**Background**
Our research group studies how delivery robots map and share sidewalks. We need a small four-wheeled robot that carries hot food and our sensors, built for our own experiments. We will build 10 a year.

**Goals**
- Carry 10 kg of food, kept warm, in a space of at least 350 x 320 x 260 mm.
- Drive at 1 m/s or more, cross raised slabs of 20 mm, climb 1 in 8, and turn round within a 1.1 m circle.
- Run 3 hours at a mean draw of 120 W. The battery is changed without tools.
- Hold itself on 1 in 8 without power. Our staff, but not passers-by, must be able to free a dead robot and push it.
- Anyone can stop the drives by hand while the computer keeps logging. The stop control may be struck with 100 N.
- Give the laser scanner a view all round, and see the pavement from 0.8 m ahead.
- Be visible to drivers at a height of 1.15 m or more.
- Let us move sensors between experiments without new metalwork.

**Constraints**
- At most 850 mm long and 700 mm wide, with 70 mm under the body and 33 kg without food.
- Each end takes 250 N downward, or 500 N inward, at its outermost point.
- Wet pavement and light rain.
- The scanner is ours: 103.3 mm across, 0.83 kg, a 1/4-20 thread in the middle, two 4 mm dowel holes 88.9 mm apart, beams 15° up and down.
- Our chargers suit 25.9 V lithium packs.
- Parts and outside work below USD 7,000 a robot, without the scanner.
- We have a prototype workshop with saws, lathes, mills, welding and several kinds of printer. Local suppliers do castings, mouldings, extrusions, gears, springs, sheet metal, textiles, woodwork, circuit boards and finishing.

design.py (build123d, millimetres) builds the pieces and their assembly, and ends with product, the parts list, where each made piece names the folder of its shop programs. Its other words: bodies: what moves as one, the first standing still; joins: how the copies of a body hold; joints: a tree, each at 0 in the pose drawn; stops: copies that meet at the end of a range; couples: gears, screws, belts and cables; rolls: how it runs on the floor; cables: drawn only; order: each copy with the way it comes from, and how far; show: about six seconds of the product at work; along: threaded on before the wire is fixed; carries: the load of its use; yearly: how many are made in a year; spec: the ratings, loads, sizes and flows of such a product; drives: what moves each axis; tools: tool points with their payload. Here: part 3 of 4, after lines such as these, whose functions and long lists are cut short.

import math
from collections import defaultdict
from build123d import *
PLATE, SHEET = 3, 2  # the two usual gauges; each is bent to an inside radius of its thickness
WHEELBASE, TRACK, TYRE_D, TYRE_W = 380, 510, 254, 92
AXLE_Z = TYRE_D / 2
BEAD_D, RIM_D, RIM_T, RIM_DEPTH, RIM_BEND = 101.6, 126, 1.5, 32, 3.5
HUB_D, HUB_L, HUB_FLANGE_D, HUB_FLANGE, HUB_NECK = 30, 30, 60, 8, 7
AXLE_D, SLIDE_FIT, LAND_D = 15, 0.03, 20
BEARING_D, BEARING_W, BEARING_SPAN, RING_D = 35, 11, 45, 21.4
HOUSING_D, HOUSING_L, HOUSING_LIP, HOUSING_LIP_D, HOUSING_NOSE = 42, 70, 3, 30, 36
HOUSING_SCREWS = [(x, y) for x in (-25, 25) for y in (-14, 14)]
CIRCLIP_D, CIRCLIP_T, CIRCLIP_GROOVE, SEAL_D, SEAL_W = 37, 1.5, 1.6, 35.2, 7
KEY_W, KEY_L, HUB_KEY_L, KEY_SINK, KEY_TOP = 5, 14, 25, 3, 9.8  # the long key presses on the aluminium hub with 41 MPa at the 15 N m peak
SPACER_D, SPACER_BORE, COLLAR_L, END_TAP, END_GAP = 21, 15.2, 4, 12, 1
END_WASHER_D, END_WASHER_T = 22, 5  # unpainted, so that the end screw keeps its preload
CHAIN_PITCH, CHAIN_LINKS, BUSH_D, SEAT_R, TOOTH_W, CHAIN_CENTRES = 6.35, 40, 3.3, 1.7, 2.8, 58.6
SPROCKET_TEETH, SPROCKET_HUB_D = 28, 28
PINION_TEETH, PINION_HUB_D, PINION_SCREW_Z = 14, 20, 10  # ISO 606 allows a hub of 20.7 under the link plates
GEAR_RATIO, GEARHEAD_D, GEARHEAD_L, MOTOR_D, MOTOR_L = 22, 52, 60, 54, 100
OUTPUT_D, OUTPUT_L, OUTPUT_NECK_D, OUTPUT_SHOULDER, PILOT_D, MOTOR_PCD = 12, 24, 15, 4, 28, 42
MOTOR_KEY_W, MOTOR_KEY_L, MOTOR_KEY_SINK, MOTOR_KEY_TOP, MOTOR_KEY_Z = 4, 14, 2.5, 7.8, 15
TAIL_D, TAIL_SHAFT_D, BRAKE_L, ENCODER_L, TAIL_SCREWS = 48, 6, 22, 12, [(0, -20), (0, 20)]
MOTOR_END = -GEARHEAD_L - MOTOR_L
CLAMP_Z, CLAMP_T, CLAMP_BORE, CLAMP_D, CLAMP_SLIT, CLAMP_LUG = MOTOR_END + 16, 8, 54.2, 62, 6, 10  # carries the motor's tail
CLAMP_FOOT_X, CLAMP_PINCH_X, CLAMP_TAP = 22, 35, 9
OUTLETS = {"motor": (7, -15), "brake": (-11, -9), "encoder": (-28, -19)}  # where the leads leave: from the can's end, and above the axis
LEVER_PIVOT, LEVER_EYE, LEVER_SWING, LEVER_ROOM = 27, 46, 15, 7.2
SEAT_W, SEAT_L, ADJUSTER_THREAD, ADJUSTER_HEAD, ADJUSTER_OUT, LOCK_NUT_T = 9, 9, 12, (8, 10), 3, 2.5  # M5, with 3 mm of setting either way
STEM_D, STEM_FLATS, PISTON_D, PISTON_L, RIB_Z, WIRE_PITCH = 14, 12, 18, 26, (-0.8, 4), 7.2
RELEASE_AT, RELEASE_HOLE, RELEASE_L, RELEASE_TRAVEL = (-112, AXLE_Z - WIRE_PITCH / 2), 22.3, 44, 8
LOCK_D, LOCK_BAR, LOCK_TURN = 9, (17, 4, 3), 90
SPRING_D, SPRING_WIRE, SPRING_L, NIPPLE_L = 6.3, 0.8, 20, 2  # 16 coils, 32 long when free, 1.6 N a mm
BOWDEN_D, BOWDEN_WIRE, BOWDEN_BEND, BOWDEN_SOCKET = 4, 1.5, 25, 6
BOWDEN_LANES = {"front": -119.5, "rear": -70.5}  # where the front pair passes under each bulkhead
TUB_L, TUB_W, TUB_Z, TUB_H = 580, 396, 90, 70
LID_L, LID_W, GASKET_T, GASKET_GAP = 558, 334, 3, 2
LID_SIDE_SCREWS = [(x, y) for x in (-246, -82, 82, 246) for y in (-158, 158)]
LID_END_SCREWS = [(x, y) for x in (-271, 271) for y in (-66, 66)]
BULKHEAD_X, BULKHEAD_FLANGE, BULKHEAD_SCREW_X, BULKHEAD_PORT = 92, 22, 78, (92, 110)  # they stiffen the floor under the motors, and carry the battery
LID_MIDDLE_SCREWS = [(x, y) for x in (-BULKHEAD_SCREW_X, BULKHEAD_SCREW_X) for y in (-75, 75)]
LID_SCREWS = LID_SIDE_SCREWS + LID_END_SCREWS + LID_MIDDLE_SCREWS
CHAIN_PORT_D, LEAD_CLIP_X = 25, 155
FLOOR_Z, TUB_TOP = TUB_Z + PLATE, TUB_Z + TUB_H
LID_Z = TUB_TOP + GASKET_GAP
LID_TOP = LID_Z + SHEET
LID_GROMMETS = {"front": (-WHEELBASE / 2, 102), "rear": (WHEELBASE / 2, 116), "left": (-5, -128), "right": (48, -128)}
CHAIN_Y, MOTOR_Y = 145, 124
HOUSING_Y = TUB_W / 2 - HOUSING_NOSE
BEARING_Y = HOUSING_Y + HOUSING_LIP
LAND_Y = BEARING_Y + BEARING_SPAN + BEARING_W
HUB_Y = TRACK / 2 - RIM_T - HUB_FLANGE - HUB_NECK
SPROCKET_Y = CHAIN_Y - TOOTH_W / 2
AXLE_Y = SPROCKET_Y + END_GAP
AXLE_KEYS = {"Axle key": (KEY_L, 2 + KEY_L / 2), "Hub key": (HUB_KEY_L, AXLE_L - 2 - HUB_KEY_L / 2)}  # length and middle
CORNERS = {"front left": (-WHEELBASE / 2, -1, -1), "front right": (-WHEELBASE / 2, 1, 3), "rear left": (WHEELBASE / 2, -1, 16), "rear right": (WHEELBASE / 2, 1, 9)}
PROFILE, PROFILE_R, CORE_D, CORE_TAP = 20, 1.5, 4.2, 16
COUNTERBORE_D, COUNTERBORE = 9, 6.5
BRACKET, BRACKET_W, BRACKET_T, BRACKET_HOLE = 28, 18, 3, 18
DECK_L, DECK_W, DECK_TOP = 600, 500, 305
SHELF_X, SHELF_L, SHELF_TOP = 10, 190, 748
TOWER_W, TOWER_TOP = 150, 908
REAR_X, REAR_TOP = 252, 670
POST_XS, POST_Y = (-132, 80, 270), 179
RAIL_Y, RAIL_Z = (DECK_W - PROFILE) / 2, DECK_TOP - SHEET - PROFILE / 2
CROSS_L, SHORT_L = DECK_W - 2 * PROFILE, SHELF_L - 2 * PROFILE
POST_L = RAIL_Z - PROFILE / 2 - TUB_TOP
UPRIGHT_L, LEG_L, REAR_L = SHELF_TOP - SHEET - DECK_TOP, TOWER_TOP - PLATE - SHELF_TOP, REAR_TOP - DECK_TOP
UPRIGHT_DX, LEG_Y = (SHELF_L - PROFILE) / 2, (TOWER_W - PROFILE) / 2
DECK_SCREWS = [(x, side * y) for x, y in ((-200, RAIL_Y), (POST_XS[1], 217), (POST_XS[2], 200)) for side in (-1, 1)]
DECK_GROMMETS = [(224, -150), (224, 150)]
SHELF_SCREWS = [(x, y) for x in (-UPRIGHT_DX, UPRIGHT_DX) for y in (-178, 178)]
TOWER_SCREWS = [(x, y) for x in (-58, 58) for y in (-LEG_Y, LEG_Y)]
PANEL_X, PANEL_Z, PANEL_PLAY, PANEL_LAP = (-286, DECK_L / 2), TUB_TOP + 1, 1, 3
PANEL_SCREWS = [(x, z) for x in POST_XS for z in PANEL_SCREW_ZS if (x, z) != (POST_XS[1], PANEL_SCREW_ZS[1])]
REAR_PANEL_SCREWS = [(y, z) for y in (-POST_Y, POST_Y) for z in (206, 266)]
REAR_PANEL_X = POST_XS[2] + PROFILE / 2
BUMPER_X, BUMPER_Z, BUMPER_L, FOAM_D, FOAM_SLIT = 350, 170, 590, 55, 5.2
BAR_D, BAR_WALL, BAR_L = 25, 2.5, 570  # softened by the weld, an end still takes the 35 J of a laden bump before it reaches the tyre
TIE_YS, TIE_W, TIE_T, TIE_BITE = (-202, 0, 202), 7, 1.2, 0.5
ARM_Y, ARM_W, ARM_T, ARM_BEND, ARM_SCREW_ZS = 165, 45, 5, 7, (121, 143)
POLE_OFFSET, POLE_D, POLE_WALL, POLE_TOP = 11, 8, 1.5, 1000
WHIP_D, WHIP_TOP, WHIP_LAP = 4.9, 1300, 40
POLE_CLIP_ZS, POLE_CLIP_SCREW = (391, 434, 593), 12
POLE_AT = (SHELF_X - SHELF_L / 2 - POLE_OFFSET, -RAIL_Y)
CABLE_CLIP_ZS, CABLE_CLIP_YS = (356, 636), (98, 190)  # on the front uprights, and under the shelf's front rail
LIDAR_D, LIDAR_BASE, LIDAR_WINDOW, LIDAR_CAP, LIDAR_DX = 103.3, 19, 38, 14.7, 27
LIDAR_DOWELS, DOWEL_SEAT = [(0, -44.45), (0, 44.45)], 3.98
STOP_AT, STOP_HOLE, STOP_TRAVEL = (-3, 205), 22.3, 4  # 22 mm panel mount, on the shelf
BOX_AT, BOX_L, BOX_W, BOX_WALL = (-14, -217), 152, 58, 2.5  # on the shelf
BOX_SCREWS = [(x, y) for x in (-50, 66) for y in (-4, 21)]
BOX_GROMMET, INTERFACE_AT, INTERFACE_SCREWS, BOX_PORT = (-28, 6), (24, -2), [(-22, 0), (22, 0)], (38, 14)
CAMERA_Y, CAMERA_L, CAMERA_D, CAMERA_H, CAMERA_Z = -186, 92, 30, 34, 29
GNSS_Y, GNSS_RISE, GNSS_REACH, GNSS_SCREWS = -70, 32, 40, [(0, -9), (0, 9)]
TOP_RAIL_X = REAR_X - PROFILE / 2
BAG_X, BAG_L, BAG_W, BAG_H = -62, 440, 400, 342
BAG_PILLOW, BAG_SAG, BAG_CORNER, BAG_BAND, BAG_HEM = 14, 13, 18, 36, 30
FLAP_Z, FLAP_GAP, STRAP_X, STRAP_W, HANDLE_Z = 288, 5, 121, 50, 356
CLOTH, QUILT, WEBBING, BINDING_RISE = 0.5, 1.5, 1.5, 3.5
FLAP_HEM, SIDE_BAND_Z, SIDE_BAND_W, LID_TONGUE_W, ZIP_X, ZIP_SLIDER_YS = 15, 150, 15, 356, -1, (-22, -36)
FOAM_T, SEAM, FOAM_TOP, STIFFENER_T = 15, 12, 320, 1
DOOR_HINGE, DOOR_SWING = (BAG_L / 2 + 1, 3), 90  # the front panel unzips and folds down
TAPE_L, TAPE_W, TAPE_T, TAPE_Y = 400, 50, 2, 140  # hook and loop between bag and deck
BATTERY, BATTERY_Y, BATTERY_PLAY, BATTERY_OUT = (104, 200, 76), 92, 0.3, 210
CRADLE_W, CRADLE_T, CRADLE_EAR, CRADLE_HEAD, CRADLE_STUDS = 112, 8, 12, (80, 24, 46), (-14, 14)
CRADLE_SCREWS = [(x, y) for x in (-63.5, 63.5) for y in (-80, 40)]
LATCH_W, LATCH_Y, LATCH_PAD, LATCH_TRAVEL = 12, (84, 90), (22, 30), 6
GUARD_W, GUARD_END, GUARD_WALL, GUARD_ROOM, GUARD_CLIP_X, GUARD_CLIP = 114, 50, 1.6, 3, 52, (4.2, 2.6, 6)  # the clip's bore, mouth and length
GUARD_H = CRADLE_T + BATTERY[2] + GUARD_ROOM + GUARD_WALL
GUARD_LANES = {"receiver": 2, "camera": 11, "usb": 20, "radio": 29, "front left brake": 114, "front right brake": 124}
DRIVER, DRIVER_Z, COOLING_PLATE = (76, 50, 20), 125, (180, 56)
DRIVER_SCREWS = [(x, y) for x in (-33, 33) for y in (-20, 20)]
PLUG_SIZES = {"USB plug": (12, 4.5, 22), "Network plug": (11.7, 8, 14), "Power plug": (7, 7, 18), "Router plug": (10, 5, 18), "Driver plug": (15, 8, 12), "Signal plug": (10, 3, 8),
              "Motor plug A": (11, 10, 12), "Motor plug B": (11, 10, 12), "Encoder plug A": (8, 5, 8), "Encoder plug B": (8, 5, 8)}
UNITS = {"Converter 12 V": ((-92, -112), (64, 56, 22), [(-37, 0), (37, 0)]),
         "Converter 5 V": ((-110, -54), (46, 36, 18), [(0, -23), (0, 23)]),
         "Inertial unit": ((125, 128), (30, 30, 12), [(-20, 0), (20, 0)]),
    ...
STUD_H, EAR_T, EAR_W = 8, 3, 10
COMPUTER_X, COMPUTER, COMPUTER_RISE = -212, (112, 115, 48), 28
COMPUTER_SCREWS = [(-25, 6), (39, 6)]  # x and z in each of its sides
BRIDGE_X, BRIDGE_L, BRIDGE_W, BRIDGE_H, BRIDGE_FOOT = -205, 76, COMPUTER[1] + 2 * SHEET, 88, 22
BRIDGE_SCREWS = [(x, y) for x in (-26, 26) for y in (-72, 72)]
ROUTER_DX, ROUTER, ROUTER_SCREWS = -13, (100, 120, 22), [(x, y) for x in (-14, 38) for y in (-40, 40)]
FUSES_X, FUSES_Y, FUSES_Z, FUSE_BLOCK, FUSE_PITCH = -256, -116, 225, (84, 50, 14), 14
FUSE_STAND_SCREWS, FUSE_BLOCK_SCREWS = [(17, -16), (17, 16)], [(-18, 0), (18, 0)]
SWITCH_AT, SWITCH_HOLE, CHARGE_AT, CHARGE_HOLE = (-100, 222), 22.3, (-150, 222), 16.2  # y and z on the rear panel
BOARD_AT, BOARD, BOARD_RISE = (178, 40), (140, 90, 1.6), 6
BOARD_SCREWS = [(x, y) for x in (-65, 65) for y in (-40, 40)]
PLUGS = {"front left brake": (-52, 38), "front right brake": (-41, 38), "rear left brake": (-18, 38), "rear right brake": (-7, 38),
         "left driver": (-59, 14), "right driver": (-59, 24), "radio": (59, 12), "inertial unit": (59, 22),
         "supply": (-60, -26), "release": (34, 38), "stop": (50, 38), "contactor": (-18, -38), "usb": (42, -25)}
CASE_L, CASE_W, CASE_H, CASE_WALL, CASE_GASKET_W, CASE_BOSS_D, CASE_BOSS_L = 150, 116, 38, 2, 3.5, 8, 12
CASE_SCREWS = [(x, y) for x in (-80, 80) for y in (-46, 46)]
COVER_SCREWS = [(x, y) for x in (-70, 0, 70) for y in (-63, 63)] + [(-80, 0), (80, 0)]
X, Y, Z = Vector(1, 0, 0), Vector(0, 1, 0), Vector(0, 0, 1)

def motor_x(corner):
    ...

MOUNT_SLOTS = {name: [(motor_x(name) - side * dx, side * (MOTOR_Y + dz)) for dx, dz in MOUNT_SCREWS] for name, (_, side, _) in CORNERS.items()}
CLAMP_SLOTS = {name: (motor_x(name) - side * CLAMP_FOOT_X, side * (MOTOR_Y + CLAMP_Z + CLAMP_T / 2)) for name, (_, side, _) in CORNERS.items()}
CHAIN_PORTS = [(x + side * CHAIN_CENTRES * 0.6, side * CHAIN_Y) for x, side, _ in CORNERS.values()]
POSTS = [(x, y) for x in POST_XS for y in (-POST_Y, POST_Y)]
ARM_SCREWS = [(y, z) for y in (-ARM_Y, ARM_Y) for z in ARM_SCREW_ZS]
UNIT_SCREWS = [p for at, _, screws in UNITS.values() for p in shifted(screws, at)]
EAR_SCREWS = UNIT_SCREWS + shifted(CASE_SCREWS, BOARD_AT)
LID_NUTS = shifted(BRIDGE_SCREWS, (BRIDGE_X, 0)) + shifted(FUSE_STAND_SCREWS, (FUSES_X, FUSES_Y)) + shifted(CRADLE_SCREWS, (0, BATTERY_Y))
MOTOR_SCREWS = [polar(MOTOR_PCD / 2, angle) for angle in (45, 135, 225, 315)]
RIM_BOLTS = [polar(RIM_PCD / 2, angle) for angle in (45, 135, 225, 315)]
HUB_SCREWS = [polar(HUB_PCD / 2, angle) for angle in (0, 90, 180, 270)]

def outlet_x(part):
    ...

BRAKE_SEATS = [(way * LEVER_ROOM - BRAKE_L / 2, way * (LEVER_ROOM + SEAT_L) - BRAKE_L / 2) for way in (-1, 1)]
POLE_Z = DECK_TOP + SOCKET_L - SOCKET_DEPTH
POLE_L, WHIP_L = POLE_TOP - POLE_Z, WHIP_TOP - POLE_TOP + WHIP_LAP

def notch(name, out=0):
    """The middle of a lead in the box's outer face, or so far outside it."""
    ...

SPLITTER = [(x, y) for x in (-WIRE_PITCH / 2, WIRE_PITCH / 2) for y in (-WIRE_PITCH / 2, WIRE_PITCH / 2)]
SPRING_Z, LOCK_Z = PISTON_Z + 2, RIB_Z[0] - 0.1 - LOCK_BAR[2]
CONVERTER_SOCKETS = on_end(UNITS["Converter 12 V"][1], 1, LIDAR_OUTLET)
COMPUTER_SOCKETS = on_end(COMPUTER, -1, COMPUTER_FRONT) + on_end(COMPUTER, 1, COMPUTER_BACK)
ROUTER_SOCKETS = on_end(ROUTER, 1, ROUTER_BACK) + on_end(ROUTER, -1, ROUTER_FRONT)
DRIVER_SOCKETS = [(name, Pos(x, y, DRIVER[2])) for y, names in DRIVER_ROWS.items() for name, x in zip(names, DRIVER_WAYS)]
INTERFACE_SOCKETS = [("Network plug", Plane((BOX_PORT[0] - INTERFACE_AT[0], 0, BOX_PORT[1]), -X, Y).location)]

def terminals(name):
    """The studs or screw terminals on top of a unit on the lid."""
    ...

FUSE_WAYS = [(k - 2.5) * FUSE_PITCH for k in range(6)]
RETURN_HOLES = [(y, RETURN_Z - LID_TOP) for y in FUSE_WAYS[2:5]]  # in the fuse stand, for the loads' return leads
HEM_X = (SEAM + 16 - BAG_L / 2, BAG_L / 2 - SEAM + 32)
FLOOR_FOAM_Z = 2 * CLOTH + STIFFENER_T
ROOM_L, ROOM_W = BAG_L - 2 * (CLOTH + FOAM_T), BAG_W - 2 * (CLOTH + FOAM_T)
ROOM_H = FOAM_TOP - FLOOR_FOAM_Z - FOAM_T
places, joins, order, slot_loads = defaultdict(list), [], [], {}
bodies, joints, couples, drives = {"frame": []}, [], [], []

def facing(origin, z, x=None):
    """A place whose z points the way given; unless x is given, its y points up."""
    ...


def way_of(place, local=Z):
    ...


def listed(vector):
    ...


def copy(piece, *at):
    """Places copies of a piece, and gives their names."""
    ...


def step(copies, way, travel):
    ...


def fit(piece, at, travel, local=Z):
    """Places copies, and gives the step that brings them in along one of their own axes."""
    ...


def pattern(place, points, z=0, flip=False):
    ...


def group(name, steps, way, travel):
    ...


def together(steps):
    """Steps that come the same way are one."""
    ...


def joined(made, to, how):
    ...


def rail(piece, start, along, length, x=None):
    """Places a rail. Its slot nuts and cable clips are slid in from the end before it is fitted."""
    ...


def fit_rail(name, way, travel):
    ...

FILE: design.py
def slot_screw(into, head, outward, grip):
    """A screw through grip mm of plate or bracket, and its nut in the rail's slot."""
    slot_loads[into]["put"] += copy("Slot nut", facing(Vector(head) - outward * grip, outward, slot_loads[into]["from"]))
    return fit({SHEET: "Panel screw", PLATE: "Frame screw", SHEET + BRACKET_T: "Foot screw"}[grip], facing(head, outward), 38)


def cable_clips(on, feet, outward):
    clips = copy("Cable clip", *[facing(foot, outward, slot_loads[on]["from"]) for foot in feet])
    slot_loads[on]["put"] += clips
    joins.extend([clip, on, "clamp"] for clip in clips)


def plugged(host, at, sockets):
    return together([joined(fit(name, at * place, 10), host, "press") for name, place in sockets])


def brackets(corners, piece="Corner bracket"):
    """Each corner: its point, the way of the level leg, up or down, the level rail, the upright, and the plate between.
    Gives the steps for the brackets, their screws into the uprights, and their screws into the level rails."""
    puts, upright_screws, level_screws = [], [], []
    for point, along, up, level, upright, plate in corners:
        puts.append(fit(piece, facing(point, up, along), 12, X))
        upright_screws.append(slot_screw(upright, Vector(point) + up * BRACKET_HOLE + along * BRACKET_T, along, BRACKET_T))
        level_screws.append(slot_screw(level, Vector(point) + along * BRACKET_HOLE + up * BRACKET_T, up, BRACKET_T + plate))
    return together(puts) + together(upright_screws), together(level_screws)


SIDES = (-1, 1)
order.append({"put": copy("Tub", Pos(0, 0, TUB_Z))})
for side in SIDES:
    nuts = copy("Clinch nut", *pattern(Pos(), [(x, y) for x, y in LID_SIDE_SCREWS if y * side > 0], TUB_TOP - PLATE, True))
    order.append(joined({"put": nuts, "path": [[0, 0, -8], [0, -side * 25, 0], [0, 0, 30]]}, "Tub-1", "press"))
for end in SIDES:
    bulkhead, = copy("Bulkhead", facing((end * BULKHEAD_X, 0, FLOOR_Z), Z, X * end))
    joins.append([bulkhead, "Tub-1", "weld"])  # stitches along the floor
    nuts = joined(fit("Clinch nut", pattern(Pos(), [p for p in LID_MIDDLE_SCREWS if p[0] * end > 0], TUB_TOP - SHEET, True), 8), bulkhead, "press")
    order += group(bulkhead + " with nuts", [{"put": [bulkhead]}, nuts], X * end, 230)
for end, piece in zip(SIDES, ("Tub nose", "Tub end")):
    wall, = copy(piece, facing((end * TUB_L / 2, 0, TUB_Z), Z, X * end))
    joins.append([wall, "Tub-1", "weld"])  # TIG all round, with the corners filled, the top dressed flat, and the seam and the edges beside it dressed round
    order += group(piece, [{"put": [wall]}, joined(fit("Bumper nut", [facing((end * (TUB_L / 2 - PLATE), y, z), X * -end) for y, z in ARM_SCREWS], 8), wall, "press"),
                           joined(fit("Clinch nut", pattern(Pos(), [p for p in LID_END_SCREWS if p[0] * end > 0], TUB_TOP - PLATE, True), 8), wall, "press")], X * end, 50)
for end, bulkhead in zip(SIDES, ("Bulkhead-1", "Bulkhead-2")):
    order.append(joined(fit("Lid grommet", facing((end * (BULKHEAD_X - SHEET), end * BULKHEAD_PORT[0], BULKHEAD_PORT[1]), X * end), 10), bulkhead, "snap"))
posts = {at: rail("Post", (*at, TUB_TOP), Z, POST_L) for at in POSTS}
for post in posts.values():
    order += fit_rail(post, Z, 20)
order += [fit("Post screw", pattern(Pos(), POSTS, TUB_TOP - PLATE, True), 95), joined(fit("Blanking plug", pattern(Pos(), POSTS, TUB_Z), 10, -Z), "Tub-1", "snap")]
release_at = facing((TUB_L / 2, *RELEASE_AT), X)
release = (copy("Release handle", release_at) + copy("Release spring", *pattern(release_at, SPLITTER, SPRING_Z))
           + copy("Release nipple", *pattern(release_at, SPLITTER, SPRING_Z + SPRING_L)))
order += [step(copy("Release body", release_at) + release + copy("Release lock", release_at), X, 55), fit("Panel nut", pattern(release_at, [(0, 0)], -PLATE, True), 50)]

# Axles and drives
wheel_steps, drive_steps, adjuster_at = [], {}, {}

for corner, (axle_x, side, teeth) in CORNERS.items():
    out, turn = Y * side, Rot(0, 0, teeth * 360 / SPROCKET_TEETH)
    station = facing((axle_x, 0, AXLE_Z), out)
    spinning = station * turn
    axle, = copy("Axle", spinning * Pos(0, 0, AXLE_Y))
    seats = [station * Pos(0, 0, BEARING_Y + BEARING_SPAN), station * Pos(0, 0, BEARING_Y)]
    inner, outer = copy("Bearing inner ring", *seats), copy("Bearing outer ring", *seats)
    spacer = fit("Bearing spacer", station * Pos(0, 0, BEARING_Y + BEARING_W), 70, -Z)
    housing = fit("Bearing housing", station * Pos(0, 0, HOUSING_Y), 95, -Z)
    collar = fit("Sprocket spacer", station * Pos(0, 0, BEARING_Y - COLLAR_L), 25, -Z)
    keys, = together([fit(key, spinning * Pos(AXLE_D / 2 - KEY_SINK, 0, AXLE_Y + z), 8, X) for key, (_, z) in AXLE_KEYS.items()])
    joins += [[ring, axle, "press"] for ring in inner]
    cartridge = [{"put": [axle]}, step([inner[0], outer[0]], -out, 85), spacer, step([inner[1], outer[1]], -out, 40), housing,
                 joined(fit("Circlip", station * Pos(0, 0, LAND_Y), 55), housing["put"][0], "snap"),
                 joined(fit("Lip seal", station * Pos(0, 0, HOUSING_Y + HOUSING_L - SEAL_W), 50), housing["put"][0], "press"), collar, keys]
    inside = [fit("Axle sprocket", spinning * Pos(0, 0, SPROCKET_Y), 25, -Z), fit("End washer", station * Pos(0, 0, SPROCKET_Y - END_WASHER_T), 10, -Z),
              fit("End screw", pattern(station, [(0, 0)], SPROCKET_Y - END_WASHER_T, True), 20)]
    order += [*group(corner + " axle", cartridge, out, 65), fit("Housing screw", pattern(station, HOUSING_SCREWS, TUB_W / 2 - PLATE, True), 70), *inside]

    face = facing((motor_x(corner), side * MOTOR_Y, AXLE_Z), out)
    tail = face * Pos(0, 0, MOTOR_END)
    gearhead, shaft, can, armature = (copy(piece, face)[0] for piece in ("Gearhead", "Gearhead shaft", "Motor can", "Armature"))
    brake, lever, disc = (copy(piece, tail)[0] for piece in ("Brake", "Brake lever", "Brake disc"))
    encoder, magnet = (copy(piece, tail * Pos(0, 0, -BRAKE_L))[0] for piece in ("Encoder", "Encoder magnet"))
    joins.append([magnet, armature, "press"])
    seat = facing((tail * Pos(LEVER_EYE, 0, BRAKE_SEATS[side < 0][1])).position, -Y)  # every cable leaves toward the release's side
    adjuster_at[corner] = seat * Pos(0, 0, LOCK_NUT_T + ADJUSTER_OUT)
    adjuster = group(corner + " adjuster", [{"put": copy("Adjuster", adjuster_at[corner])}, fit("Lock nut", seat, 12, -Z)], -Y, 10)
    sprocket_at = face * Pos(0, 0, SPROCKET_Y + TOOTH_W - MOTOR_Y) * Rot(180, 0, 0)
    output = [fit("Motor key", face * Pos(OUTPUT_D / 2 - MOTOR_KEY_SINK, 0, MOTOR_KEY_Z), 8, X), fit("Motor sprocket", sprocket_at, 24, -Z),
              fit("Set screw", sprocket_at * Pos(0, PINION_HUB_D / 2, PINION_SCREW_Z) * Rot(-90, 0, 0), 8)]
    mount, = copy("Motor mount", face)
    nuts = joined(fit("Mount nut", pattern(Pos(), MOUNT_SLOTS[corner], FLOOR_Z + PLATE), 8), mount, "press")
    gearmotor = [{"put": [gearhead, shaft, can, armature]}, step([brake, lever, disc], -out, 35), step([encoder, magnet], -out, 15),
                 fit("Tail screw", pattern(tail, TAIL_SCREWS, -BRAKE_L - ENCODER_L, True), 45), *adjuster, joined(fit("Motor clamp", face * Pos(0, 0, CLAMP_Z), 175), can, "clamp"),
                 *group(mount + " with nuts", [{"put": [mount]}, nuts], out, 75), fit("Motor screw", pattern(face, MOTOR_SCREWS, PLATE), 15), *output]
    chain, = copy("Chain", facing((axle_x, side * CHAIN_Y, AXLE_Z), out, X * side))  # closed by its joining link
    outboard = side * axle_x > 0  # these motors go in first, and slide under the tub's end flanges
    drive_steps[not outboard, corner] = [
        {"group": corner + " gearmotor", "steps": gearmotor},
        {"put": [f"@{corner} gearmotor"], "path": [[0, 0, 0.5], listed(out * -25), [-side * 20 * outboard, 0, 0.3], [0, 0, 80]]}, {"put": [chain], "in_place": "wound"},
        fit("Mount screw", pattern(Pos(), MOUNT_SLOTS[corner], TUB_Z, True), 16), fit("Lid screw", pattern(Pos(), [CLAMP_SLOTS[corner]], TUB_Z, True), 14),
        fit("Pinch screw", face * Pos(CLAMP_PINCH_X, CLAMP_LUG, CLAMP_Z + CLAMP_T / 2) * Rot(-90, 0, 0), 25)]

    middle = spinning * Pos(0, 0, TRACK / 2)
    tyre, = copy("Tyre", facing((axle_x, side * TRACK / 2, AXLE_Z), -Y) * turn)
    wheel = [{"put": [tyre]}, fit("Outer rim", middle, 60), {"put": copy("Inner tube", middle), "in_place": "threaded"},
             fit("Inner rim", middle * Rot(180, 0, 0), 60), fit("Rim bolt", pattern(middle, RIM_BOLTS, RIM_T), 55), fit("Rim nut", pattern(middle, RIM_BOLTS, -RIM_T, True), 55),
             fit("Hub", spinning * Pos(0, 0, HUB_Y), 70, -Z), fit("Hub screw", pattern(middle, HUB_SCREWS, RIM_T), 55)]
    wheel.append(joined({"put": copy("Valve", middle), "path": [listed(way_of(middle, -X) * 4), listed(out * 40)]}, wheel[2]["put"][0], "glue"))
    joins += [[tyre, wheel[k]["put"][0], "press"] for k in (1, 3)]
    outside = [fit("End washer", station * Pos(0, 0, HUB_Y + HUB_L), 40), fit("End screw", station * Pos(0, 0, HUB_Y + HUB_L + END_WASHER_T), 45)]
    wheel_steps += [*group(corner + " wheel", wheel, out, 70), *outside]

    bodies[corner + " wheel"] = [axle, *inner, *(name for one in (spacer, collar, keys, *inside, *wheel, *outside) for name in one["put"])]
    bodies[corner + " output"] = [shaft, *(name for one in output for name in one["put"])]
    bodies[corner + " rotor"] = [armature, disc, magnet]
    bodies[corner + " lever"] = [lever]
    joints += [{"name": f"{corner} {part}", "type": "hinge", "on": "frame", "moves": f"{corner} {part}", "at": [x, side * y, AXLE_Z], "axis": [0, 1, 0]}
               for part, x, y in (("wheel", axle_x, TRACK / 2), ("output", motor_x(corner), MOTOR_Y), ("rotor", motor_x(corner), MOTOR_Y - GEARHEAD_L))]
    joints.append({"name": corner + " lever", "type": "hinge", "on": "frame", "moves": corner + " lever", "at": listed((tail * Pos(LEVER_PIVOT, 0, -BRAKE_L / 2)).position),
                   "axis": [0, 0, side], "range": [0, LEVER_SWING]})
    couples += [{"follows": corner + " output", "drive": corner + " wheel", "between": [output[1]["put"][0], inside[0]["put"][0]], "belt": chain},
                {"follows": corner + " rotor", "drive": corner + " output", "ratio": GEAR_RATIO, "between": [armature, shaft], "unit": True},
                {"follows": corner + " lever", "drive": "release", "ratio": LEVER_SWING / RELEASE_TRAVEL, "cable": True}]
    drives.append({"joint": corner + " wheel", "by": [can, armature], "rated": 9.5, "peak": 15, "speed": 545, "brake": True})
order += [one for key in sorted(drive_steps) for one in drive_steps[key]]
order += [joined(fit("Chain plug", pattern(Pos(), CHAIN_PORTS, TUB_Z), 10, -Z), "Tub-1", "snap"),
          joined(fit("Lead clip", [Pos(end * LEAD_CLIP_X, end * BULKHEAD_PORT[0], FLOOR_Z) for end in SIDES], 70), "Tub-1", "glue")]

# Drivers: the left one serves the front axle, the right one the rear
driver_at = {side: facing((0, side * (TUB_W / 2 - PLATE), DRIVER_Z), Y * -side) for side in SIDES}
for side, wall in driver_at.items():
    driver, = copy("Motor driver", wall)
    order += [{"put": [driver], "path": [[0, -side * 55, 0], [0, 0, 70]]}, fit("Cooling plate", wall * Pos(0, 0, -PLATE - SHEET), 10, -Z),
              fit("Driver screw", pattern(wall, DRIVER_SCREWS, -PLATE - SHEET, True), 14),
              *({"put": one["put"], "path": [[0, -side * 45, 0], [0, 0, 70]]} for one in plugged(driver, wall, DRIVER_SOCKETS))]
order += [joined(fit("Lid gasket", Pos(0, 0, TUB_TOP), 150), "Tub-1", "glue"), fit("Gasket stop", pattern(Pos(), LID_SCREWS, TUB_TOP), 10)]

# The lid, with the battery and the electronics
computer_at, bridge_at = Pos(COMPUTER_X, 0, LID_TOP + COMPUTER_RISE), Pos(BRIDGE_X, 0, LID_TOP)
router_at, fuses_at = bridge_at * Pos(ROUTER_DX, 0, BRIDGE_H), facing((FUSES_X, FUSES_Y, FUSES_Z), -X)
case_at, board_at, stand_at = Pos(*BOARD_AT, LID_TOP), Pos(*BOARD_AT, LID_TOP + BOARD_RISE), Pos(FUSES_X, FUSES_Y, LID_TOP)
cradle_at, converter_at = Pos(0, BATTERY_Y, LID_TOP), Pos(*UNITS["Converter 12 V"][0], LID_TOP)
battery_at = cradle_at * Pos(0, 0, CRADLE_T)
crimps = [fuses_at * Pos(x, edge * FUSE_BLOCK[1] / 2, FUSE_BLOCK[2] / 2) * Rot(-90 * edge, 0, 0) for x in FUSE_WAYS[1:5] for edge in SIDES]
fuse_block = copy("Fuse block", fuses_at) + copy("Blade fuse", *pattern(fuses_at, [(x, 0) for x in FUSE_WAYS], FUSE_BLOCK[2])) + copy("Fuse terminal", *crimps)
joins += [[fuse, "Fuse block-1", "press"] for fuse in fuse_block[1:1 + len(FUSE_WAYS)]]
order += group("lid", [
    {"put": copy("Lid", Pos(0, 0, LID_Z))},
    joined(fit("Clinch nut", pattern(Pos(), LID_NUTS, LID_Z, True), 8), "Lid-1", "press"), joined(fit("Unit nut", pattern(Pos(), EAR_SCREWS, LID_Z, True), 8), "Lid-1", "press"),
    joined(fit("Standoff", pattern(Pos(*BOARD_AT), BOARD_SCREWS, LID_Z), 12, -Z), "Lid-1", "press"),
    joined(fit("Lid grommet", pattern(Pos(), LID_GROMMETS.values(), LID_Z), 10), "Lid-1", "snap"),
    *together([fit(name, Pos(*at, LID_TOP), 10) for name, (at, _, _) in UNITS.items()]),
    fit("Controller board", board_at, 10), fit("Unit screw", pattern(board_at, BOARD_SCREWS, BOARD[2]), 12),
    joined(fit("Board gasket", case_at, 15), "Lid-1", "glue"), fit("Board box", case_at, 15),
    fit("Ear screw", pattern(Pos(), UNIT_SCREWS, LID_TOP + EAR_T) + pattern(case_at, CASE_SCREWS, 2 * GASKET_GAP), 12),
    step(copy("Battery cradle", cradle_at) + copy("Battery", battery_at) + copy("Battery latch", battery_at), Z, 10),
    fit("Battery guard", cradle_at, 90), fit("Lid screw", pattern(cradle_at, CRADLE_SCREWS, EAR_T + SHEET), 15),
    fit("Fuse stand", stand_at, 10), joined(fit("Lead grommet", pattern(stand_at * Plane.YZ.location, RETURN_HOLES), 8), "Fuse stand-1", "snap"),
    fit("Bridge screw", pattern(stand_at, FUSE_STAND_SCREWS, PLATE), 12),
    step(fuse_block, -X, 20), fit("Unit screw", pattern(fuses_at, FUSE_BLOCK_SCREWS, -PLATE, True), 12),
    *group("bridge", [{"put": copy("Bridge", bridge_at)}, fit("Router", router_at, 10), fit("Unit screw", pattern(router_at, ROUTER_SCREWS, -SHEET, True), 12), fit("Computer", computer_at, 80, -Z),
                      *(fit("Unit screw", [computer_at * facing((x, side * BRIDGE_W / 2, z), Y * side) for x, z in COMPUTER_SCREWS], 12) for side in SIDES)], Z, 90),
    fit("Bridge screw", pattern(bridge_at, BRIDGE_SCREWS, SHEET), 12)], Z, 150)
order += [fit("Lid screw", pattern(Pos(), LID_SCREWS, LID_TOP), 15), *plugged("Computer-1", computer_at, COMPUTER_SOCKETS),
          *plugged("Router-1", router_at, ROUTER_SOCKETS[:3]), *plugged("Converter 12 V-1", converter_at, CONVERTER_SOCKETS)]
cover_at = case_at * Pos(0, 0, CASE_H + GASKET_GAP)
order += [*group("board cover", [{"put": copy("Board cover", cover_at)}, joined(fit("Board gasket", cover_at * Pos(0, 0, -GASKET_T), 10, -Z), "Board cover-1", "glue")], Z, 20),
          fit("Box screw", pattern(cover_at, COVER_SCREWS, SHEET), 15)]

# Panels and bumpers
panel_y = POST_Y + PROFILE / 2
for side, piece in zip(SIDES, ("Side panel", "Battery panel")):
    order.append(step(copy(piece, facing((0, side * panel_y + PLATE * (side > 0), PANEL_Z), -Y)), Z, 130))
    order += together([slot_screw(posts[x, side * POST_Y], (x, side * (panel_y + PLATE), z), Y * side, PLATE) for x, z in PANEL_SCREWS])
rear_face = facing((REAR_PANEL_X + SHEET, 0, 0), X)
order += group("rear panel", [{"put": copy("Rear panel", facing((REAR_PANEL_X, 0, PANEL_Z), X))},
                              fit("Main switch", rear_face * Pos(*SWITCH_AT), 40), fit("Panel nut", pattern(rear_face, [SWITCH_AT], -SHEET, True), 40),
                              fit("Charge socket", rear_face * Pos(*CHARGE_AT), 25), fit("Socket nut", pattern(rear_face, [CHARGE_AT], -SHEET, True), 20),
                              joined(fit("Socket cap", rear_face * Pos(*CHARGE_AT), 12), "Charge socket-1", "press")], X, 60)
order += together([slot_screw(posts[POST_XS[2], y], (REAR_PANEL_X + SHEET, y, z), X, SHEET) for y, z in REAR_PANEL_SCREWS])
for end in SIDES:
    middle = facing((end * BUMPER_X, 0, BUMPER_Z), Y, X * end)
    bar, = copy("Bumper bar", middle * Pos(0, 0, -BAR_L / 2))
    arms = joined(fit("Bumper arm", [facing((end * TUB_L / 2, y, BUMPER_Z), Z, X * end) for y in (-ARM_Y, ARM_Y)], 20, -X), bar, "weld")  # TIG fillets, above and below
    foam = fit("Bumper foam", middle * Pos(0, 0, -BUMPER_L / 2), BUMPER_L + 10)
    ties = joined({"put": copy("Bumper tie", *[middle * Pos(0, 0, y) for y in TIE_YS]), "in_place": "tied"}, foam["put"][0], "tie")
    joins.append([foam["put"][0], bar, "glue"])
    plugs = [joined(fit("Bar plug", at, 30), bar, "press") for at in (middle * Pos(0, 0, BAR_L / 2), *pattern(middle, [(0, 0)], -BAR_L / 2, True))]
    order += [*group(bar + " padded", [{"put": [bar]}, arms, *plugs, foam, ties], X * end, 30),
              fit("Bumper screw", [facing((end * (TUB_L / 2 + ARM_T), y, z), X * end) for y, z in ARM_SCREWS], 15)]

# Deck
cross_rails = {x: rail("Cross rail", (x, -CROSS_L / 2, RAIL_Z), Y, CROSS_L) for x in POST_XS}
side_rails = {side: rail("Side rail", (-DECK_L / 2, side * RAIL_Y, RAIL_Z), X, DECK_L, Z * -side) for side in SIDES}
order += [step([cross_rails[POST_XS[0]]], Z, 20), *fit_rail(cross_rails[POST_XS[1]], Z, 20), *fit_rail(cross_rails[POST_XS[2]], Z, 20),
          fit("Rail screw", pattern(Pos(), POSTS, RAIL_Z + PROFILE / 2 - COUNTERBORE), 35)]
for side in SIDES:
    order += [*fit_rail(side_rails[side], Y * side, 20), fit("Rail screw", [facing((x, side * (DECK_W / 2 - COUNTERBORE), RAIL_Z), Y * side) for x in POST_XS], 35)]
order += [fit("Deck", Pos(0, 0, DECK_TOP - SHEET), 20), joined(fit("Deck grommet", pattern(Pos(), DECK_GROMMETS, DECK_TOP - SHEET), 10), "Deck-1", "snap"),
          *together([slot_screw(cross_rails.get(x) or side_rails[y / RAIL_Y], (x, y, DECK_TOP), Z, SHEET) for x, y in DECK_SCREWS])]

# Uprights and shelf
QUARTERS = [(end, side) for end in SIDES for side in SIDES]
under_shelf, half = SHELF_TOP - SHEET - PROFILE, PROFILE / 2
uprights = {(end, side): rail("Upright", (SHELF_X + end * UPRIGHT_DX, side * RAIL_Y, DECK_TOP), Z, UPRIGHT_L) for end, side in QUARTERS}
long_rails = {end: rail("Long rail", (SHELF_X + end * UPRIGHT_DX, -CROSS_L / 2, under_shelf + half), Y, CROSS_L) for end in SIDES}
short_rails = {side: rail("Short rail", (SHELF_X - SHORT_L / 2, side * RAIL_Y, under_shelf + half), X, SHORT_L) for side in SIDES}
feet = brackets([((SHELF_X + end * SHORT_L / 2, side * RAIL_Y, DECK_TOP), X * -end, Z, side_rails[side], uprights[end, side], SHEET) for end, side in QUARTERS])
heads = brackets([((SHELF_X + end * SHORT_L / 2, side * RAIL_Y, under_shelf), X * -end, -Z, short_rails[side], uprights[end, side], 0) for end, side in QUARTERS])
knees = brackets([((SHELF_X + end * UPRIGHT_DX, side * CROSS_L / 2, under_shelf), Y * -side, -Z, long_rails[end], uprights[end, side], 0) for end, side in QUARTERS])
for side in SIDES:
    cable_clips(uprights[-1, side], [(SHELF_X - SHORT_L / 2, side * RAIL_Y, z) for z in CABLE_CLIP_ZS], X)
cable_clips(long_rails[-1], [(SHELF_X - UPRIGHT_DX, y, under_shelf) for y in CABLE_CLIP_YS], -Z)
shelf_at = Pos(SHELF_X, 0, SHELF_TOP)
box_at = shelf_at * Pos(*BOX_AT)
interface_at, gland_at = box_at * Pos(*INTERFACE_AT), box_at * facing((BOX_PORT[0], BOX_W / 2, BOX_PORT[1]), Y)
order += [*(s for name in uprights.values() for s in fit_rail(name, Z, 20)), *feet[0], *feet[1], *heads[0], *knees[0],
          *(s for name in (*long_rails.values(), *short_rails.values()) for s in fit_rail(name, Z, 25)), *heads[1], *knees[1],
          *group("shelf", [{"put": copy("Shelf", shelf_at * Pos(0, 0, -SHEET))},
                           joined(fit("Deck grommet", box_at * Pos(*BOX_GROMMET, -SHEET), 10), "Shelf-1", "snap"),
                           step(copy("Stop body", shelf_at * Pos(*STOP_AT)) + copy("Stop head", shelf_at * Pos(*STOP_AT)), Z, 40),
                           fit("Panel nut", pattern(shelf_at, [STOP_AT], -SHEET, True), 35),
                           fit("Lidar interface", interface_at, 10), fit("Unit screw", pattern(interface_at, INTERFACE_SCREWS, -SHEET, True), 12),
                           *plugged("Lidar interface-1", interface_at, INTERFACE_SOCKETS), joined(fit("Box gasket", box_at, 30), "Shelf-1", "glue"),
                           *group("box", [{"put": copy("Shelf box", box_at)}, fit("Cable gland", gland_at, 12), fit("Gland nut", pattern(gland_at, [(0, 0)], -BOX_WALL, True), 8)], Z, 30),
                           fit("Box screw", pattern(box_at, BOX_SCREWS, -SHEET, True), 15)], Z, 40),
          *together([slot_screw(long_rails[x / UPRIGHT_DX], (SHELF_X + x, y, SHELF_TOP), Z, SHEET) for x, y in SHELF_SCREWS])]

# Lidar tower
under_plate = TOWER_TOP - PLATE - PROFILE
legs = {(end, side): rail("Tower leg", (SHELF_X + end * UPRIGHT_DX, side * LEG_Y, SHELF_TOP), Z, LEG_L) for end, side in QUARTERS}
tower_rails = {side: rail("Short rail", (SHELF_X - SHORT_L / 2, side * LEG_Y, under_plate + half), X, SHORT_L) for side in SIDES}
feet = brackets([((SHELF_X + end * UPRIGHT_DX, side * (LEG_Y - half), SHELF_TOP), Y * -side, Z, long_rails[end], legs[end, side], SHEET) for end, side in QUARTERS])
heads = brackets([((SHELF_X + end * SHORT_L / 2, side * LEG_Y, under_plate), X * -end, -Z, tower_rails[side], legs[end, side], 0) for end, side in QUARTERS])
cable_clips(legs[-1, 1], [(SHELF_X - SHELF_L / 2, LEG_Y, z) for z in (SHELF_TOP + 8, under_plate - 2)], -X)
lidar_at = Pos(SHELF_X + LIDAR_DX, 0, TOWER_TOP)
lidar = [copy(piece, lidar_at * Pos(0, 0, z))[0] for piece, z in (("Lidar base", 0), ("Lidar window", LIDAR_BASE), ("Lidar cap", LIDAR_BASE + LIDAR_WINDOW), ("Lidar rotor", LIDAR_BASE + 1.05))]
lidar += copy("Lidar gland", lidar_at * facing((-LIDAR_D / 2, 0, LIDAR_BASE / 2), -X))
order += [*(s for name in legs.values() for s in fit_rail(name, Z, 20)), *feet[0], *feet[1], *heads[0], *(s for name in tower_rails.values() for s in fit_rail(name, Z, 25)), *heads[1],
          *group("lidar", [{"put": copy("Lidar plate", Pos(SHELF_X, 0, TOWER_TOP - PLATE))},
                           *(joined(fit(pin, lidar_at * Pos(*at, -PLATE), 12), "Lidar plate-1", "press") for pin, at in zip(("Dowel", "Diamond pin"), LIDAR_DOWELS)),
                           step(lidar, Z, 15), fit("Lidar screw", pattern(lidar_at, [(0, 0)], -PLATE, True), 15)], Z, 20),
          *together([slot_screw(tower_rails[y / LEG_Y], (SHELF_X + x, y, TOWER_TOP), Z, PLATE) for x, y in TOWER_SCREWS])]

# Rear frame, with the camera and the satellite receiver
rear_uprights = {side: rail("Rear upright", (REAR_X, side * RAIL_Y, DECK_TOP), Z, REAR_L) for side in SIDES}
top_rail = rail("Long rail", (TOP_RAIL_X, -CROSS_L / 2, REAR_TOP - half), Y, CROSS_L)
feet = brackets([((REAR_X + end * PROFILE, side * RAIL_Y, DECK_TOP), X * end, Z, side_rails[side], rear_uprights[side], SHEET) for end, side in QUARTERS])
heads = brackets([((TOP_RAIL_X, side * CROSS_L / 2, REAR_TOP - PROFILE), Y * -side, -Z, top_rail, rear_uprights[side], 0) for side in SIDES], "Gusset bracket")
receiver_at = Pos(TOP_RAIL_X, GNSS_Y - GNSS_REACH, REAR_TOP + GNSS_RISE)
order += [*(s for name in rear_uprights.values() for s in fit_rail(name, Z, 20)), *feet[0], *feet[1], *heads[0], *fit_rail(top_rail, Z, 25), *heads[1],
          *group("receiver", [{"put": copy("Receiver stand", Pos(TOP_RAIL_X, GNSS_Y, REAR_TOP))}, fit("Satellite receiver", receiver_at, 10),
                              fit("Unit screw", pattern(receiver_at, GNSS_SCREWS, -PLATE, True), 12)], Z, 20),
          slot_screw(top_rail, (TOP_RAIL_X, GNSS_Y, REAR_TOP + PLATE), Z, PLATE),
          joined(fit("Camera", Pos(TOP_RAIL_X, CAMERA_Y, REAR_TOP), 25), top_rail, "glue")]  # mounting tape under its clip

# Pole
pole_face = (POLE_AT[0] + POLE_OFFSET, POLE_AT[1])
slot_loads[side_rails[-1]]["put"] += copy("Slot nut", Pos(*POLE_AT, DECK_TOP - SHEET))
order += [fit("Pole socket", Pos(*POLE_AT, DECK_TOP), 12), fit("Pole clip", [facing((*pole_face, z), -X, -Z) for z in POLE_CLIP_ZS], 20),
          *together([slot_screw(uprights[-1, -1], (pole_face[0] - PLATE, pole_face[1], z + POLE_CLIP_SCREW), -X, PLATE) for z in POLE_CLIP_ZS]),
          joined(fit("Pole", Pos(*POLE_AT, POLE_Z), 420), "Pole socket-1", "glue"), joined(fit("Whip", Pos(*POLE_AT, WHIP_TOP - WHIP_L), 50), "Pole-1", "glue"),
          joined(fit("Whip cap", Pos(*POLE_AT, WHIP_TOP), 20), "Whip-1", "press"), *wheel_steps]

# Bag
bag_at = Pos(BAG_X, 0, DECK_TOP + TAPE_T)
back, front = [bag_at * Rot(0, 0, turn) * Pos(BAG_L / 2, 0, 0) for turn in (0, 180)]
wrap, = copy("Bag wrap", bag_at)
sewing = [{"put": [wrap]}, joined(fit("Bag stiffener", bag_at * Pos(0, 0, 2 * CLOTH), 460, X), wrap, "sew"), fit("Flat foam", bag_at * Pos(0, 0, FLOOR_FOAM_Z), 460, X),
          joined(step(copy("Side foam", *[bag_at * facing((0, side * ROOM_W / 2, FOAM_TOP - ROOM_H / 2), Y * side) for side in SIDES]), X, 460), wrap, "glue"),
          joined(fit("Bag liner", bag_at * Pos(0, 0, FLOOR_FOAM_Z + FOAM_T), 460, X), "Flat foam-1", "glue"),
          joined(fit("Bag lid", bag_at, 70), wrap, "sew"),  # the shelf leaves a lid no room to open, so it is sewn all round, with taped seams
          joined(fit("Flat foam", bag_at * Pos(0, 0, BAG_H - BAG_SAG - FOAM_T), 460, -X), "Bag lid-1", "glue")]
sewing += [joined(joined(fit("End foam", back * Pos(-CLOTH, 0, 0), 25, X), "Bag end-1", "glue"), "Bag liner-1", "glue"),
           joined(fit("Bag end", back, 25, X), wrap, "sew"), joined(joined(fit("Bag binding", back, 25, X), wrap, "sew"), "Bag lid-1", "sew")]
door = [{"put": copy("Bag end", front)}, joined(fit("End foam", front * Pos(-CLOTH, 0, 0), 25, -X), "Bag end-2", "glue"),
        joined(fit("Door liner", front * facing((-CLOTH - FOAM_T, 0, FOAM_TOP - ROOM_H / 2), -X), 10), "End foam-2", "glue")]
door_zip = copy("Bag zip", front) + copy("Zip slider", *pattern(front, [(0, y) for y in ZIP_SLIDER_YS], BAG_H - BAG_SAG + BINDING_RISE))
joins += [["Bag zip-1", "Bag end-2", "sew"], ["Zip tape-1", wrap, "sew"], ["Zip tape-1", "Bag lid-1", "sew"]]
sewing += [*group("bag door", door, -X, 30), step(door_zip + copy("Zip tape", front), -X, 25),
           joined(fit("Lid strap", pattern(bag_at, [(-STRAP_X, 0), (STRAP_X, 0)]), 60), "Bag lid-1", "sew"),
           *(joined(fit("Flap hem", bag_at * facing((sum(HEM_X) / 2, side * (BAG_W / 2 + FLAP_GAP + QUILT), FLAP_Z + FLAP_HEM / 2), Y * side), 10), "Bag lid-1", "sew") for side in SIDES),
           joined(fit("Side band", bag_at * facing((0, -BAG_W / 2, SIDE_BAND_Z), -Y), 10), wrap, "sew")]
handles = [joined({"put": copy("Bag strap", *pattern(bag_at, [(-STRAP_X, 0), (STRAP_X, 0)])), "in_place": "threaded"}, wrap, "sew"),
           joined({"put": copy("Bag grip", bag_at * Pos(-STRAP_X, 0, HANDLE_Z)), "along": "Bag strap-1"}, "Bag strap-1", "glue")]
sewing += [joined(joined(fit("Bag base", bag_at, 45, -Z), wrap, "sew"), "Bag end-2", "sew"),
           joined(joined(fit("Bag tape", pattern(bag_at, [(0, -TAPE_Y), (0, TAPE_Y)], -TAPE_T), 10, -Z), "Bag base-1", "sew"), "Deck-1", "glue")]
order += [{"group": "bag", "steps": [*sewing, *handles]}, {"put": ["@bag"], "path": [[0, 0, 5], [-520, 0, 0]]}]

# The lidar's spindle, the stop button, the brakes' release, the battery and the bag's door
bodies.update({"lidar rotor": ["Lidar rotor-1"], "stop head": ["Stop head-1"], "release handle": release, "release lock": ["Release lock-1"],
               "battery": ["Battery-1"], "battery latch": ["Battery latch-1"], "bag door": [name for one in door for name in one["put"]] + door_zip})

joints += [{"name": "lidar", "type": "hinge", "on": "frame", "moves": "lidar rotor", "at": listed(lidar_at.position + Z * 38), "axis": [0, 0, 1]},
           {"name": "stop", "type": "slide", "on": "frame", "moves": "stop head", "at": [SHELF_X + STOP_AT[0], STOP_AT[1], SHELF_TOP + 20], "axis": [0, 0, -1],
            "range": [0, STOP_TRAVEL], "holds_by": ["Stop head-1", "Stop body-1"]},
           {"name": "release", "type": "slide", "on": "frame", "moves": "release handle", "at": listed(release_at.position), "axis": [1, 0, 0],
            "range": [0, RELEASE_TRAVEL], "after": {"release lock": LOCK_TURN}, "holds_by": ["Release lock-1", "Release body-1"]},
           {"name": "release lock", "type": "hinge", "on": "release handle", "moves": "release lock", "at": listed(release_at.position), "axis": [1, 0, 0],
            "range": [0, LOCK_TURN], "holds_by": ["Release lock-1", "Release handle-1"]},
           {"name": "battery", "type": "slide", "on": "frame", "moves": "battery", "at": listed(battery_at.position), "axis": [0, 1, 0],
            "range": [0, BATTERY_OUT], "comes_out": True, "after": {"battery latch": LATCH_TRAVEL}, "holds_by": ["Battery latch-1", "Battery cradle-1"]},
           {"name": "battery latch", "type": "slide", "on": "battery", "moves": "battery latch", "at": listed(battery_at.position + Vector(0, sum(LATCH_Y) / 2, LATCH_PAD[0] / 2)),
            "axis": [0, 0, 1], "range": [0, LATCH_TRAVEL], "holds_by": "hand"},
           {"name": "bag door", "type": "hinge", "on": "frame", "moves": "bag door", "at": listed(bag_at.position + Vector(-DOOR_HINGE[0], 0, DOOR_HINGE[1])), "axis": [0, -1, 0],
            "range": [0, DOOR_SWING], "flexes": "Bag base-1", "holds_by": ["Bag zip-1", "Zip tape-1"]}]
drives.append({"joint": "lidar", "by": ["Lidar base-1", "Lidar rotor-1"], "rated": 0.02, "peak": 0.05, "speed": 7200})


# ---------------------------------------------------------------- cables

def lead(d, colour, *corners, bend=None, ends=("frame", "frame")):
    """A cable along straight runs, bent to three diameters and a little more at each corner."""
    corners = [Vector(c) for c in corners]
    ways = [(b - a).normalized() for a, b in zip(corners, corners[1:])]
    through = [(corners[0], ways[0])]
    for corner, before, after in zip(corners[1:], ways, ways[1:]):
        setback = max((bend or 3.2 * d) * math.tan(math.radians(before.get_angle(after)) / 2), d)
        through += [(corner - before * setback, before), (corner + after * setback, after)]
    through.append((corners[-1], ways[-1]))
    on = [ends[0], *["frame"] * (len(through) - 2), ends[1]]
    return {"d": d, "finish": colour + " rubber", "through": [[body, listed(point), listed(way)] for body, (point, way) in zip(on, through)]}


def bundled(corners, shift):
    """The corners of one lead of a bundle, which starts shifted from the bundle's middle."""
    corners = [Vector(c) for c in corners]
    ways = [(b - a).normalized() for a, b in zip(corners, corners[1:])]
    own = [corners[0] + shift]
    for corner, before, after in zip(corners[1:], ways, [*ways[1:], ways[-1]]):
        own.append(own[-1] + before * ((corner - own[-1]).dot(before + after) / before.dot(before + after)))
    return own


def over(level, *spots):
    """Corners above the spots given, at one height."""
    return [(spot[0], spot[1], level) for spot in spots]


def stud(name, k, dy=0):
    (x, y), size, _ = UNITS[name]
    return x + terminals(name)[k][0], y + terminals(name)[k][1] + dy, LID_TOP + size[2] + STUD_H


def plug(name, dx=0):
    return BOARD_AT[0] + PLUGS[name][0] + dx, BOARD_AT[1] + PLUGS[name][1], LID_TOP + BOARD_RISE + BOARD[2]


def hop(d, colour, start, level, *on):
    """Up from a terminal, across at one height, and down onto another."""
    return lead(d, colour, start, *over(level, start, *on), on[-1])


def into(at, socket, straight, dx=0):
    """The last two corners of a lead that ends in the back of a plug."""
    name, place = socket
    return [tuple((at * place * Pos(dx, 0, PLUG_SIZES[name][2] + z)).position) for z in (straight, 0)]


def to_board(name, out, end=None):
    """The corners of a lead from so far outside the board's box, through its notch and down to its plug."""
    end = Vector(end or plug(name))
    outside, inside = (case_at.position + notch(name, distance) for distance in (out, -12))
    in_line = (inside - outside).cross(end - outside).Z == 0
    return [tuple(corner) for corner in (outside, *[inside] * (not in_line), (end.X, end.Y, outside.Z), end)]


def over_guard(name, *xs):
    """Corners in the line of a lead's two clips."""
    return [(x, GUARD_LANES[name], LID_TOP + GUARD_H + GUARD_CLIP[0] / 2) for x in xs]


def bowden(corner):
    """The wire, from the lever to its nipple, and the sheath, from the adjuster to the splitter. The front pair lies on the floor, under the bulkheads and the rear left motor."""
    (axle_x, side, _), floor = CORNERS[corner], FLOOR_Z + BOWDEN_D / 2 + 0.2
    eye, mouth = ((adjuster_at[corner] * Pos(0, 0, z)).position for z in (-ADJUSTER_OUT - LOCK_NUT_T - SEAT_L - LEVER_ROOM, ADJUSTER_HEAD[1] - BOWDEN_SOCKET))
    socket, nipple = ((release_at * Pos(side * WIRE_PITCH / 2, math.copysign(WIRE_PITCH / 2, axle_x), z)).position for z in (BOWDEN_SOCKET - RELEASE_L, SPRING_Z + SPRING_L))
    first, second = (y + side * 2.5 for y in BOWDEN_LANES.values())
    way = [(eye.X, socket.Y, socket.Z)] if axle_x > 0 else [(eye.X, first, eye.Z), *over(floor, (-115, first), (-60, first), (60, second), (186 + side, second)), (230 + side, socket.Y, socket.Z)]
    return [lead(BOWDEN_WIRE, "grey", eye, *way, nipple, bend=BOWDEN_BEND, ends=(corner + " lever", "release handle")), lead(BOWDEN_D, "black", mouth, *way, socket, bend=BOWDEN_BEND)]


def drive_cables():
    """Motor and encoder leads stay in the tub, and pass clip and bulkhead; the brakes' leads rise through the lid."""
    cables, (port_y, port_z) = [], BULKHEAD_PORT
    for corner, (axle_x, side, _) in CORNERS.items():
        end = math.copysign(1, axle_x)
        tail = facing((motor_x(corner), side * (MOTOR_Y + MOTOR_END), AXLE_Z), Y * side)
        start = {part: tuple((tail * Pos(outlet_x(part), rise, along)).position) for part, (along, rise) in OUTLETS.items()}
        lane_x, lane_y, way = axle_x + side * 5, end * port_y + side * 3, 1 + round(side * end)
        for part, d, colour, z, socket, past in (("motor", 5, "red", port_z + 2.5, DRIVER_SOCKETS[way], 0), ("encoder", 3, "grey", port_z - 3, DRIVER_SOCKETS[3 + way], 12)):
            (x, y, rise), last = start[part], into(driver_at[end], socket, 24)
            lane = lane_x - end * 8 * (part == "encoder" and side != end)
            cables.append(lead(d, colour, start[part], (lane, y, rise), (lane, lane_y, z), (last[0][0] - end * past, lane_y, z), *last))

        (hole_x, hole_y), (_, y, z), name = LID_GROMMETS[corner.split()[0]], start["brake"], corner + " brake"
        riser = (hole_x + side * 3, hole_y + 2 - 2 * side * end)
        last = to_board(name, GUARD_LANES.get(name, riser[1]) - BOARD_AT[1] - CASE_W / 2)
        across = over_guard(name, -100, 72) + [(100, *last[0][1:])] if end < 0 else []
        cables += [lead(3, "yellow", start["brake"], (riser[0], y, z), (*riser, z), (*riser, (across or last)[0][2]), *across, *last), *bowden(corner)]

    # The release's contact
    contact, riser = tuple(release_at.position + Vector(4 - RELEASE_L, 0, 10.5)), (LID_GROMMETS["rear"][0], LID_GROMMETS["rear"][1] - 5)
    last = to_board("release", riser[1] - BOARD_AT[1] - CASE_W / 2)
    cables.append(lead(3, "grey", contact, *over(146, contact, (riser[0], -100), riser), (*riser, last[0][2]), *last))

    # The drivers' supply and signal leads are long enough to lift the lid and unplug them
    for name, side, loop, levels in (("left", -1, [(10, 10), (-45, 10), (-45, -45), (-5, -80)], (246, 199, 212)), ("right", 1, [(48, 20)], (252, 205, 217))):
        (hole_x, hole_y), signal = LID_GROMMETS[name], to_board(name + " driver", 23 + 2.5 * side)
        plus, minus, (lane_x, _, lane_z) = stud("Contactor", 0, 2.2 * side), stud("Negative bus", 1 + side + (side > 0)), signal[0]
        for d, colour, dx, dy, z, socket, level, spot, ending in (
                (4, "red", -3.5, 2, 121, DRIVER_SOCKETS[1], levels[0], plus, [plus]), (4, "black", 3.5, 2, 127, DRIVER_SOCKETS[1], levels[1], minus, [minus]),
                (3, "grey", 0, -4.5, 140, DRIVER_SOCKETS[4], levels[2], (lane_x, -92), [(lane_x, -20, lane_z), *signal])):
            first, riser = into(driver_at[side], socket, 18, dx * side)[::-1], (hole_x + dx, hole_y + dy)
            cables.append(lead(d, colour, *first, *over(z, (dx + 8, side * 115), *loop, riser), *over(level, riser, spot), *ending))
    return cables
